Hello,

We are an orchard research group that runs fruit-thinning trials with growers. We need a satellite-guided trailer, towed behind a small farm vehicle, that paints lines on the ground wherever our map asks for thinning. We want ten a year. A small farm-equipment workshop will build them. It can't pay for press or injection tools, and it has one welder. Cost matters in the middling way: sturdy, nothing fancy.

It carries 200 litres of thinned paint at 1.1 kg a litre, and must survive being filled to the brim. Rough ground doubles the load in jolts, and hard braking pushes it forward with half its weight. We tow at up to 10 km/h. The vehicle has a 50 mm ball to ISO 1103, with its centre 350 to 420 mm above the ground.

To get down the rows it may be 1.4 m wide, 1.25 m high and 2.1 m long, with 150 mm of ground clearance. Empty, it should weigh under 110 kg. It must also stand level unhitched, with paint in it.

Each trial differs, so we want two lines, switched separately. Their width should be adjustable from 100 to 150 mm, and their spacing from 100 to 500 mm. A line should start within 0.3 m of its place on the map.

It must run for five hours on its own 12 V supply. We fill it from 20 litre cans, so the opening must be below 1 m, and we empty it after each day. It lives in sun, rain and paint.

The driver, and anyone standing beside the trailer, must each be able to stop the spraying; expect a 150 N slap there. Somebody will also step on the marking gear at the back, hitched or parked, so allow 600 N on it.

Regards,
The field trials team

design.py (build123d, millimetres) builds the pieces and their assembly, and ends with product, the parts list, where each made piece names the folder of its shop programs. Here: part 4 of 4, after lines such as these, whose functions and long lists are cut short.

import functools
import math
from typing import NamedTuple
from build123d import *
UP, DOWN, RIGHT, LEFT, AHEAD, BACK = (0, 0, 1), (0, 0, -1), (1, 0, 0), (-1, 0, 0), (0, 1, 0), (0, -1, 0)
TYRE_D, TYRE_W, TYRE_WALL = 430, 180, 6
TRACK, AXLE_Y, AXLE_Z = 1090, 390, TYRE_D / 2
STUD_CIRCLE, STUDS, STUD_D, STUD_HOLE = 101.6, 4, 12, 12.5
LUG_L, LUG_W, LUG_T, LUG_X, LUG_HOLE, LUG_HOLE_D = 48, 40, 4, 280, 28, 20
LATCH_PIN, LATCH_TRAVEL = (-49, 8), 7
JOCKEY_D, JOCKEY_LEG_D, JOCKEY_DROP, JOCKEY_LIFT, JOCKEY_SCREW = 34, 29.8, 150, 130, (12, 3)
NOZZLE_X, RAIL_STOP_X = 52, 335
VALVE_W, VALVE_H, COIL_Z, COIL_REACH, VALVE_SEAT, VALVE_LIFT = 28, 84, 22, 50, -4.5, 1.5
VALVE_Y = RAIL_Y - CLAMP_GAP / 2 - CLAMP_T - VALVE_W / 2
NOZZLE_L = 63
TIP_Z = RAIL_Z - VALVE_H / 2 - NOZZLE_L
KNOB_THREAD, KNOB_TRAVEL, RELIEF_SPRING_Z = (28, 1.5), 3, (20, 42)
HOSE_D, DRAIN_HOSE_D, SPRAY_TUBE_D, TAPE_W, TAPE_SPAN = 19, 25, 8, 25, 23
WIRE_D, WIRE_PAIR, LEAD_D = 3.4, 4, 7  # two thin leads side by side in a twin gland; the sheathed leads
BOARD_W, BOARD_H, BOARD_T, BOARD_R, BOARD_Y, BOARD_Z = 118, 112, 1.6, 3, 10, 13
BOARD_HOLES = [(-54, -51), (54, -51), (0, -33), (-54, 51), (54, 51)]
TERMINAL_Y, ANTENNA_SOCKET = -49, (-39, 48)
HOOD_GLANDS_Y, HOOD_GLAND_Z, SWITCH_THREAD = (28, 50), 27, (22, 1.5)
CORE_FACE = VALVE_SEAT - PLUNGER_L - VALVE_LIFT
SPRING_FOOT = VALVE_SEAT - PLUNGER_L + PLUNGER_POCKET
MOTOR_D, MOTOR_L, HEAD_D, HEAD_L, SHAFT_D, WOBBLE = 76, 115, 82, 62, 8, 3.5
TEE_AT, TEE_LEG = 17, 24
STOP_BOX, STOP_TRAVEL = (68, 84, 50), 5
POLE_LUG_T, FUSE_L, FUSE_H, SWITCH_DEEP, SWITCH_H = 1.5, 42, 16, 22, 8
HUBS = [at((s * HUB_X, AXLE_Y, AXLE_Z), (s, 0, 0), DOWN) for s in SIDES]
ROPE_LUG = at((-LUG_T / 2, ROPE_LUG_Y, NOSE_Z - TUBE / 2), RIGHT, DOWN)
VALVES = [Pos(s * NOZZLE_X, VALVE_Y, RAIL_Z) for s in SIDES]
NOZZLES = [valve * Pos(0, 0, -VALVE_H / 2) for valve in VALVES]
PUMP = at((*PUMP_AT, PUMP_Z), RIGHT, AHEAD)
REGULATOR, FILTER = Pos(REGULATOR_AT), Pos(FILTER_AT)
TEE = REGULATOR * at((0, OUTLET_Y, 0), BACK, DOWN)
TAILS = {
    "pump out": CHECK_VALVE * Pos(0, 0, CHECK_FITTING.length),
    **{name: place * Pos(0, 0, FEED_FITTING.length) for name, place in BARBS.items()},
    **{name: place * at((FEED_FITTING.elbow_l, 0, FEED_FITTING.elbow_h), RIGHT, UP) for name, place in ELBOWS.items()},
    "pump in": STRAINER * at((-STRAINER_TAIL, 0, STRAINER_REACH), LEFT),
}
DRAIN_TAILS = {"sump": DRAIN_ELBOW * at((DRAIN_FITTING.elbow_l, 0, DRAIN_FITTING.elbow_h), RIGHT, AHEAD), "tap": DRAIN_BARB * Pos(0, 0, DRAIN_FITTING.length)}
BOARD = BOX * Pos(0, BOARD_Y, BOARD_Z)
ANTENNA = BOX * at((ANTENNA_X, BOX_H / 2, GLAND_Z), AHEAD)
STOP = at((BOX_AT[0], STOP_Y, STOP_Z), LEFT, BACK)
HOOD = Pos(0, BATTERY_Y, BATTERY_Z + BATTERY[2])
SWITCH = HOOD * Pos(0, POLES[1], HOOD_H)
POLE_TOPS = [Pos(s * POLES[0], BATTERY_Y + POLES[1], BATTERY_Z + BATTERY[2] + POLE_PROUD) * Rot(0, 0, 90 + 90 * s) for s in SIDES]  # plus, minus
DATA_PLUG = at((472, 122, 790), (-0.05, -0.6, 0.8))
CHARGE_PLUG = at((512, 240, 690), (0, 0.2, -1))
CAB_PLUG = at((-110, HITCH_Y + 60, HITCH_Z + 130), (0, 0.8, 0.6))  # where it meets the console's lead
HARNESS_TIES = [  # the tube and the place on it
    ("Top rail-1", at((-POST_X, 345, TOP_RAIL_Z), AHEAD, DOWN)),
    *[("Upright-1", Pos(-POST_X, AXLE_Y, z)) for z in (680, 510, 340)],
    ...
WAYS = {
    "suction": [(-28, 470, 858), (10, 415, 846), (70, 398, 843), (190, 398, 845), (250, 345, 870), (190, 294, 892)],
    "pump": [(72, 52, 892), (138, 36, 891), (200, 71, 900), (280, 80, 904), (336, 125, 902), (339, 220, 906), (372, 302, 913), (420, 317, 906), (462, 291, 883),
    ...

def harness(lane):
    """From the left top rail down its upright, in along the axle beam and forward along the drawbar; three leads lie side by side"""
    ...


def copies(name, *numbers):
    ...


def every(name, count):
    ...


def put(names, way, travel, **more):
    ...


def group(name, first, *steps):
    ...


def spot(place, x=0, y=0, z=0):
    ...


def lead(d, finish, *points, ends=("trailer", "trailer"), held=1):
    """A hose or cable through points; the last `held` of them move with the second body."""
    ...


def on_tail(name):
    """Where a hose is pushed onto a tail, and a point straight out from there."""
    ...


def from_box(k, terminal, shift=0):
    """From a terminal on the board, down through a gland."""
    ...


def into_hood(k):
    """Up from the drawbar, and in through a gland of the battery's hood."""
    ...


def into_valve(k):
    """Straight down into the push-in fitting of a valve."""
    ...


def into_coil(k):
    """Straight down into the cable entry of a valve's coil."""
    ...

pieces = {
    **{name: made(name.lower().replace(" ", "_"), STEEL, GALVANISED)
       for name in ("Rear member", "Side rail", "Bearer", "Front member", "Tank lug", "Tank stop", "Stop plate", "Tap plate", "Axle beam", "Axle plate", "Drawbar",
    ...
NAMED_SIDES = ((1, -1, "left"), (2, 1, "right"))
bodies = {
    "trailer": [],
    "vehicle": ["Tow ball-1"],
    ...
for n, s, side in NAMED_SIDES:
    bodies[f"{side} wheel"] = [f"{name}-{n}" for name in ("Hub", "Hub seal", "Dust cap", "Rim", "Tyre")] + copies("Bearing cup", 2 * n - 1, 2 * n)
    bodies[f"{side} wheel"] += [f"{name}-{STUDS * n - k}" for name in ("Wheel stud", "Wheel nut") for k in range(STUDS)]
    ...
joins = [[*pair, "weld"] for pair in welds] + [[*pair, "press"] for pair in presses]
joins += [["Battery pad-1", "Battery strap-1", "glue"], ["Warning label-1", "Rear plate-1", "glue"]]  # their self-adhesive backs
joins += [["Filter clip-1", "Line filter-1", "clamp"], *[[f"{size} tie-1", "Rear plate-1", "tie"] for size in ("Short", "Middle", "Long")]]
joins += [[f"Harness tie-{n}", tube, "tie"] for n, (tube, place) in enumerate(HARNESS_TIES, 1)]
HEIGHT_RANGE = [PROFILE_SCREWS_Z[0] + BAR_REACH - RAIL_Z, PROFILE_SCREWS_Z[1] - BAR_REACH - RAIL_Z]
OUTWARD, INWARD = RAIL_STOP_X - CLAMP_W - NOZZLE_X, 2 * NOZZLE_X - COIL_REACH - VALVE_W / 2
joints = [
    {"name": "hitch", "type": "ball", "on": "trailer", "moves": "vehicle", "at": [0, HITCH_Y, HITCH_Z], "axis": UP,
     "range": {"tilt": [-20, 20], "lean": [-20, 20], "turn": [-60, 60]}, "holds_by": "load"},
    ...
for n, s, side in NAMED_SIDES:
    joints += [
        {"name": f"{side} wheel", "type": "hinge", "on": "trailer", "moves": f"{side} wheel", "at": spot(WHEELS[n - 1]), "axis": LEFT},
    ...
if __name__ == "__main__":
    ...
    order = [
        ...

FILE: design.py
        group("hood", "Battery hood-1", put(["Main switch-1", "Switch knob-1"], UP, 30), put("Switch nut-1", DOWN, 30), put(copies("Gland", 6, 7), LEFT, 20),
              put(copies("Gland nut", 8, 9), RIGHT, 15)),
        put("@hood", UP, 40), group("strap", "Battery strap-1", put("Battery pad-1", DOWN, 20)),
        put("@strap", UP, 230), put(every("Strap bolt", 2), UP, 30), put(every("Strap nut", 2), DOWN, 20),
    ]
    for n, s, side in NAMED_SIDES:
        out, inward, pair = (s, 0, 0), (-s, 0, 0), (2 * n - 1, 2 * n)
        order += [
            group(f"{side} frame", f"Post-{n}", put(f"Top rail-{n}", AHEAD, 30), put(f"Upright-{n}", DOWN, 30), *[put("Filter arm-1", out, 20)] * (s > 0),
                  put([f"{use} sleeve-{k}" for use in ("Frame", "Plate", "Shelf") for k in pair], out, 60), put(copies("Guide sleeve", *pair), BACK, 60),
                  put(f"Frame plug-{pair[0]}", UP, 30), put(f"Frame plug-{pair[1]}", AHEAD, 30),
                  put(f"Guide-{n}", BACK, 30), put(f"Slot bar-{n}", DOWN, 150), put(copies("Guide screw", *pair), BACK, 110),
                  put(copies("Guide nut", *pair), AHEAD, 20), put(f"Guide cap-{n}", UP, 20)),
            put(f"@{side} frame", out, 250), put([f"Post washer-{n}", f"Upright washer-{n}"], out, 20), put([f"Post bolt-{n}", f"Upright bolt-{n}"], out, 130),
            *[{"put": [name], "path": [[-25 * s, 0, 0], [0, 60, 0], [0, 0, -150]]} for name in (f"Upright washer-{n + 2}", f"Upright nut-{n}")],
            group(f"{side} hub", f"Hub-{n}", put(copies("Wheel stud", *range(STUDS * (n - 1) + 1, STUDS * n + 1)), inward, 70),
                  put(f"Bearing cup-{pair[0]}", inward, 35), put(f"Bearing cup-{pair[1]}", out, 35),
                  put(f"Bearing cone-{pair[0]}", inward, 35), put(f"Hub seal-{n}", inward, 15)),
            put(f"@{side} hub", out, 110), put(f"Bearing cone-{pair[1]}", out, 45), put(f"Axle washer-{n}", out, 30), put(f"Axle nut-{n}", out, 30),
            put(f"Split pin-{n}", spot(Rot(*HUBS[n - 1].orientation), y=1), 60), put(f"Dust cap-{n}", out, 25),
            put([f"Rim-{n}", f"Tyre-{n}"], out, 170), put(copies("Wheel nut", *range(STUDS * (n - 1) + 1, STUDS * n + 1)), out, 90),
        ]
    order += [
        put("Rear plate-1", BACK, 70), put("Warning label-1", BACK, 20),
        put(copies("Plate screw", 1, 2), LEFT, 75), put(copies("Plate nut", 1, 2), RIGHT, 20), put(copies("Plate screw", 3, 4), RIGHT, 75),
        put(copies("Plate nut", 3, 4), LEFT, 20),
        group("pump", "Pump shelf-1", put(every("Pump stud", 4), DOWN, 35),
              put(["Pump base-1", "Pump motor-1", *every("Pump bearing", 2), "Pump rotor-1", "Pump diaphragm-1", "Pump head-1"], UP, 60),
              put(every("Pump head screw", 4), RIGHT, 90),
              *[{"put": copies("Pump nut", n, n + 2), "path": [[0, 0, 13], [0, 25 * s, 0], [0, 0, 100]]} for n, s, side in NAMED_SIDES],
              put("Strainer-1", AHEAD, 20), put("Check valve-1", BACK, 20)),
        put("@pump", UP, 100),
        group("controller", "Control box-1", put([*every("Board insert", len(BOARD_HOLES)), *every("Lid insert", 4)], LEFT, 30), put(every("Box insert", 2), RIGHT, 15),
              put(["Twin gland-1", *every("Gland", 5)], DOWN, 20), put(every("Gland nut", 6), UP, 10), put("Antenna-1", UP, 20), put("Gland nut-7", DOWN, 10),
              put("Board-1", LEFT, 30), put(every("Board screw", len(BOARD_HOLES)), LEFT, 30), put("Lid gasket-1", LEFT, 10), put("Box lid-1", LEFT, 20),
              put(every("Lid screw", 4), LEFT, 40)),
        put("Side plate-1", LEFT, 20), put(copies("Shelf screw", 1, 2), LEFT, 75), put(copies("Shelf nut", 1, 2), RIGHT, 20),
        put("Side plate-2", RIGHT, 20), put(copies("Shelf screw", 3, 4), RIGHT, 75), put(copies("Shelf nut", 3, 4), LEFT, 20),
        put("@controller", LEFT, 30), put(every("Box screw", 2), RIGHT, 20),
        group("regulator", ["Regulator-1", "Relief piston-1", "Relief spring-1", "Regulator knob-1"], put(copies("Hose barb", 2, 3), DOWN, 20),
              put("Tube tee-1", BACK, 20), put(["Gauge-1", "Gauge dial-1", "Gauge pointer-1"], RIGHT, 20)),
        put("@regulator", RIGHT, 30), put(every("Regulator screw", 2), LEFT, 25), put(every("Regulator nut", 2), RIGHT, 20),
        group("filter", "Line filter-1", put("Filter clip-1", DOWN, 80), put("Hose barb-1", DOWN, 20), put("Hose elbow-3", UP, 20)),
        put("@filter", RIGHT, 60), put("Clip bolt-1", BACK, 25), put("Clip nut-1", AHEAD, 20),
        put(["Stop box-1", "Stop contact-1", "Stop button-1"], LEFT, 70), put(every("Stop screw", 2), RIGHT, 20),
        group("rail", "Rail-1", put(every("Rail stop", 2), BACK, 20), put(every("Carrier", 2), BACK, 20), put(copies("Clamp half", 5, 6, 7, 8), AHEAD, 20),
              put(every("Clamp washer", 8), AHEAD, 20), put(every("Clamp screw", 8), AHEAD, 45),
              *[put([f"{name}-{n}" for name in ("Valve body", "Valve coil", "Coil plug screw", "Valve plunger", "Valve spring")], BACK, 30) for n in (1, 2)],
              put(every("Valve screw", 4), AHEAD, 35),
              put(every("Push fitting", 2), UP, 15), put(every("Nozzle body", 2), DOWN, 20), put(every("Spray tip", 2), DOWN, 40), put(every("Nozzle cap", 2), DOWN, 30)),
        put(copies("Clamp half", 1, 3), BACK, 30), put("@rail", BACK, 60), put(copies("Clamp half", 2, 4), BACK, 30), put(every("Height washer", 4), BACK, 20),
        put(every("Height screw", 4), BACK, 70),
        *[put(f"Hose clip-{k + 1}", spot(Rot(*place.orientation), z=1), 20) for k, place in enumerate(TAILS.values())],
        *[put(f"Drain clip-{k + 1}", spot(Rot(*place.orientation), z=1), 20) for k, place in enumerate(DRAIN_TAILS.values())],
        {"put": ["Short tie-1", "Middle tie-1", "Long tie-1", *every("Harness tie", len(HARNESS_TIES))], "in_place": "threaded"},
        {"put": every("Hose tape", 2), "in_place": "wound"},
        put(["Data plug-1", "Charge plug-1"], RIGHT, 60), put("Cab plug-1", LEFT, 60),
        put("Tow ball-1", DOWN, 70, aside={"Coupling latch-1": [0, -LATCH_TRAVEL, 0]}),
    ]

    stops = [
        {"joint": "height", "at": HEIGHT_RANGE[0], "between": ["Slot bar-1", "Guide screw-1"]},
        {"joint": "height", "at": HEIGHT_RANGE[1], "between": ["Slot bar-1", "Guide screw-2"]},
        {"joint": "bypass", "at": 0, "between": ["Relief piston-1", "Regulator-1"]},
        {"joint": "stop", "at": STOP_TRAVEL, "between": ["Stop button-1", "Stop box-1"]},
        *[{"joint": "jockey drop", "at": drop, "between": ["Jockey tube-1", "Jockey clamp-1"]} for drop in (0, JOCKEY_DROP)],
    ]
    springs = [{"copy": "Relief spring-1", "from": ["relief piston", spot(REGULATOR, z=RELIEF_SPRING_Z[0])], "to": ["knob", spot(REGULATOR, z=RELIEF_SPRING_Z[1])]}]
    drives = [{"joint": "pump", "by": ["Pump motor-1", "Pump rotor-1"], "rated": 0.2, "peak": 0.5, "speed": 14400}]
    for n, s, side in NAMED_SIDES:
        valve = VALVES[n - 1]
        stops += [{"joint": f"{side} carrier", "at": OUTWARD, "between": [f"Clamp half-{6 + n}", f"Clamp half-{4 + n}"]}]
        stops += [{"joint": f"{side} valve", "at": lift, "between": [f"Valve plunger-{n}", f"Valve body-{n}"]} for lift in (0, VALVE_LIFT)]
        springs += [{"copy": f"Valve spring-{n}", "from": [f"{side} carrier", spot(valve, CORE_FACE, 0, COIL_Z)], "to": [f"{side} plunger", spot(valve, SPRING_FOOT, 0, COIL_Z)]}]
        drives += [{"joint": f"{side} valve", "by": [f"Valve coil-{n}", f"Valve plunger-{n}"], "rated": 8, "peak": 12, "speed": 75}]

    # Paint runs from the sump through strainer, pump, check valve, line filter and regulator to the two valves; the bypass stirs the tank through the agitator's jets.
    # The check valve holds 0.2 bar, four times the head of a full tank, so a broken tube or an opened filter can't siphon it.
    YELLOW, ORANGE, RED, DARK = "#e8b320 plastic", "#efa01e plastic", "#c0303a plastic", "black rubber"
    hoses = [
        *[lead(HOSE_D, finish, *on_tail(start), *WAYS[way], *on_tail(end)[::-1]) for finish, start, way, end in (
            (YELLOW, "suction", "suction", "pump in"), (ORANGE, "pump out", "pump", "filter in"),
            (YELLOW, "filter out", "filter", "regulator in"), (YELLOW, "bypass", "bypass", "return"))],
        lead(DRAIN_HOSE_D, DARK, *on_tail("sump"), *WAYS["drain"], *on_tail("tap")[::-1]),
        lead(SPRAY_TUBE_D, DARK, spot(TEE, z=TEE_AT + 9), spot(TEE, z=TEE_AT + TEE_LEG + 5), *WAYS["right tube"], *into_valve(1), ends=("trailer", "right carrier"), held=2),
        lead(SPRAY_TUBE_D, DARK, spot(TEE, 9, 0, TEE_AT), spot(TEE, TEE_LEG + 5, 0, TEE_AT), *WAYS["left tube"], *WAYS["left arc"], *into_valve(0),
             ends=("trailer", "left carrier"), held=2),
    ]
    # Rails: 12.8 V from the battery through the 15 A pole fuse and the main switch (a sheathed 2 x 2.5 mm2 lead to J1, 24 A); the same through relay K1 (30 A)
    # for pump and valves; 3.3 V, 0.2 A from U3 behind F1. With everything on it draws 7.7 A, so 40 Ah last 5.2 hours.
    # Pump, 6 A, 15 A at the start: Q1, J2, a two-core lead. Valve coils, 0.7 A each: the 2 A fuse F2, Q2 and Q3, J3, a two-core lead each.
    # Cab lead, seven cores from J8 to the plug at the hitch: 12.8 V behind the 1 A fuse F3, map and corrections over RS-485, start, stop, and a lamp for the fix (Q4).
    # The driver's console with its modem, buttons and lamp rides in the vehicle and is left out.
    # Stop button: J4, a two-core lead, in series with the driver's and with K1's coil, so either cuts all three drives, as does a pulled plug.
    # K1 holds itself through D6, and comes back only with the driver's start button.
    # Antenna: J6 of the receiver U2. Service socket: J5, green lead. The red charging lead joins between fuse and main switch, so it charges when switched off.
    PAIR = WIRE_PAIR / 2
    FUSE_OUT, MINUS = spot(POLE_TOPS[0], FUSE_L, 0, 8), spot(POLE_TOPS[1], 16, 0, 4.5)
    wiring = [
        lead(LEAD_D, DARK, *from_box(0, "battery"), *WAYS["battery"], *harness(0), *into_hood(0)),
        lead(WIRE_D, RED, into_hood(0)[-1], spot(HOOD, -30, 20, 22), spot(SWITCH, 0, -SWITCH_THREAD[0] / 2, 3 - SWITCH_DEEP)),
        lead(WIRE_D, RED, FUSE_OUT, spot(POLE_TOPS[0], FUSE_L + 10, 0, 12), spot(SWITCH, -SWITCH_THREAD[0] / 2, 0, 3 - SWITCH_DEEP)),
        lead(WIRE_D, RED, into_hood(1)[-1], spot(HOOD, -45, 56, 27), spot(HOOD, -24, 52, 16), spot(POLE_TOPS[0], FUSE_L, 6, 8)),
        *[lead(WIRE_D, DARK, into_hood(k)[-1], spot(HOOD, -40, y, 32), spot(HOOD, 5, y, 12), spot(POLE_TOPS[1], 34, 4 - 8 * k, 5), MINUS) for k, y in enumerate((14, 61))],
        lead(LEAD_D, DARK, *from_box(4, "cab"), *WAYS["cab"], *harness(-1), *WAYS["cab front"], spot(CAB_PLUG, z=-20), spot(CAB_PLUG, z=14)),
        lead(LEAD_D, DARK, *from_box(1, "pump"), *WAYS["motor"], spot(PUMP, 0, -20, -MOTOR_L - 25), spot(PUMP, 0, -20, 8 - MOTOR_L)),
        lead(WIRE_D, DARK, *from_box(2, "valves", -PAIR), *WAYS["left coil"], *[(x - 6, y, z - 5) for x, y, z in WAYS["left arc"]], *into_coil(0),
             ends=("trailer", "left carrier"), held=2),
        lead(WIRE_D, RED, *from_box(2, "valves", PAIR), *WAYS["right coil"], *into_coil(1), ends=("trailer", "right carrier"), held=6),
        lead(5, DARK, *from_box(3, "stop"), *WAYS["stop"], *[spot(STOP, -18, -STOP_BOX[1] / 2 - out, 14) for out in (34, 20)], spot(STOP, -18, -11, 14)),
        lead(LEAD_D, "#8fce3c plastic", *from_box(5, "data"), *WAYS["data"], spot(DATA_PLUG, z=-20), spot(DATA_PLUG, z=14)),
        lead(6, RED, *(harness(1) + into_hood(1))[::-1], *WAYS["charge"], spot(CHARGE_PLUG, z=-30), spot(CHARGE_PLUG, z=14)),
        lead(1.4, DARK, spot(ANTENNA, z=-2), spot(ANTENNA, z=-11), spot(BOARD, *ANTENNA_SOCKET, BOARD_T + 2)),
        # The safety rope's eye and hook are left off
        lead(5, "steel", spot(ROPE_LUG, LUG_HOLE, 0, LUG_T), spot(ROPE_LUG, LUG_HOLE, 0, -15), *WAYS["rope"], ends=("trailer", "vehicle")),
    ]

    OPEN, SHUT = ({f"{side} valve": lift for n, s, side in NAMED_SIDES} for lift in (VALVE_LIFT, 0))
    product = {
        "name": "Orchard marking trailer",
        "yearly": 10,
        "pieces": pieces,
        "bodies": bodies,
        "joins": joins,
        "joints": joints,
        "stops": stops,
        "couples": [{"follows": "jockey crank", "drive": "jockey lift", "ratio": 360 / JOCKEY_SCREW[1], "between": ["Jockey crank-1", "Jockey leg-1"], "unit": True}],
        "springs": springs,
        "drives": drives,
        "tools": [{"on": f"Spray tip-{n}", "at": [s * NOZZLE_X, VALVE_Y, TIP_Z], "payload_kg": 0} for n, s, side in NAMED_SIDES],
        "rolls": {"along": AHEAD, "wheels": [[f"{side} wheel", f"Tyre-{n}"] for n, s, side in NAMED_SIDES]},
        "cables": hoses + wiring,
        "order": order,
        "show": [
            {"move": {"height": 140, "left carrier": 200, "right carrier": 200}, "seconds": 1.2},
            {"move": {"height": 0, "left carrier": 0, "right carrier": 0, "pressure": -360, "gauge": 18}, "seconds": 1.2},
            {"move": {"roll": 400, "pump": 720, **OPEN}, "seconds": 0.6, "steady": True},
            {"move": {"roll": 1400, "pump": 2520, "hitch.turn": 30}, "seconds": 1.5, "steady": True},
            {"move": {"roll": 2400, "pump": 4320, "hitch.turn": 0, **SHUT}, "seconds": 1.5, "steady": True},
        ],
        "carries": [{"on": ["Tank-1"], "newtons": 3600}],  # overfilled to the brim, 327 l of paint
        "stands": False,
        "mounted": ["Tow ball-1"],
        "spec": {
            "grams": 80000,
            "size": [TRACK + TYRE_W, None, None],
            "flows": [{"of": "water", "bar": 2.9, "in": spot(VALVES[n - 1], z=VALVE_H / 2), "out": spot(NOZZLES[n - 1], z=6 - NOZZLE_L),
                       "open": {f"{side} valve": VALVE_LIFT}, "shut": {f"{side} valve": 0}, "bore": 1.2} for n, s, side in NAMED_SIDES],
            "loads": [
                {"on": "Rail-1", "newtons": 600, "way": DOWN},
                {"on": "Side plate-1", "newtons": 150, "way": RIGHT, "at": spot(STOP)},  # a slap on the stop button
                {"on": "Bearer-2", "newtons": 2000, "way": DOWN},  # its share of the full tank, in a jolt
            ],
            "volts": 12,
            "run_hours": 5,
        },
    }
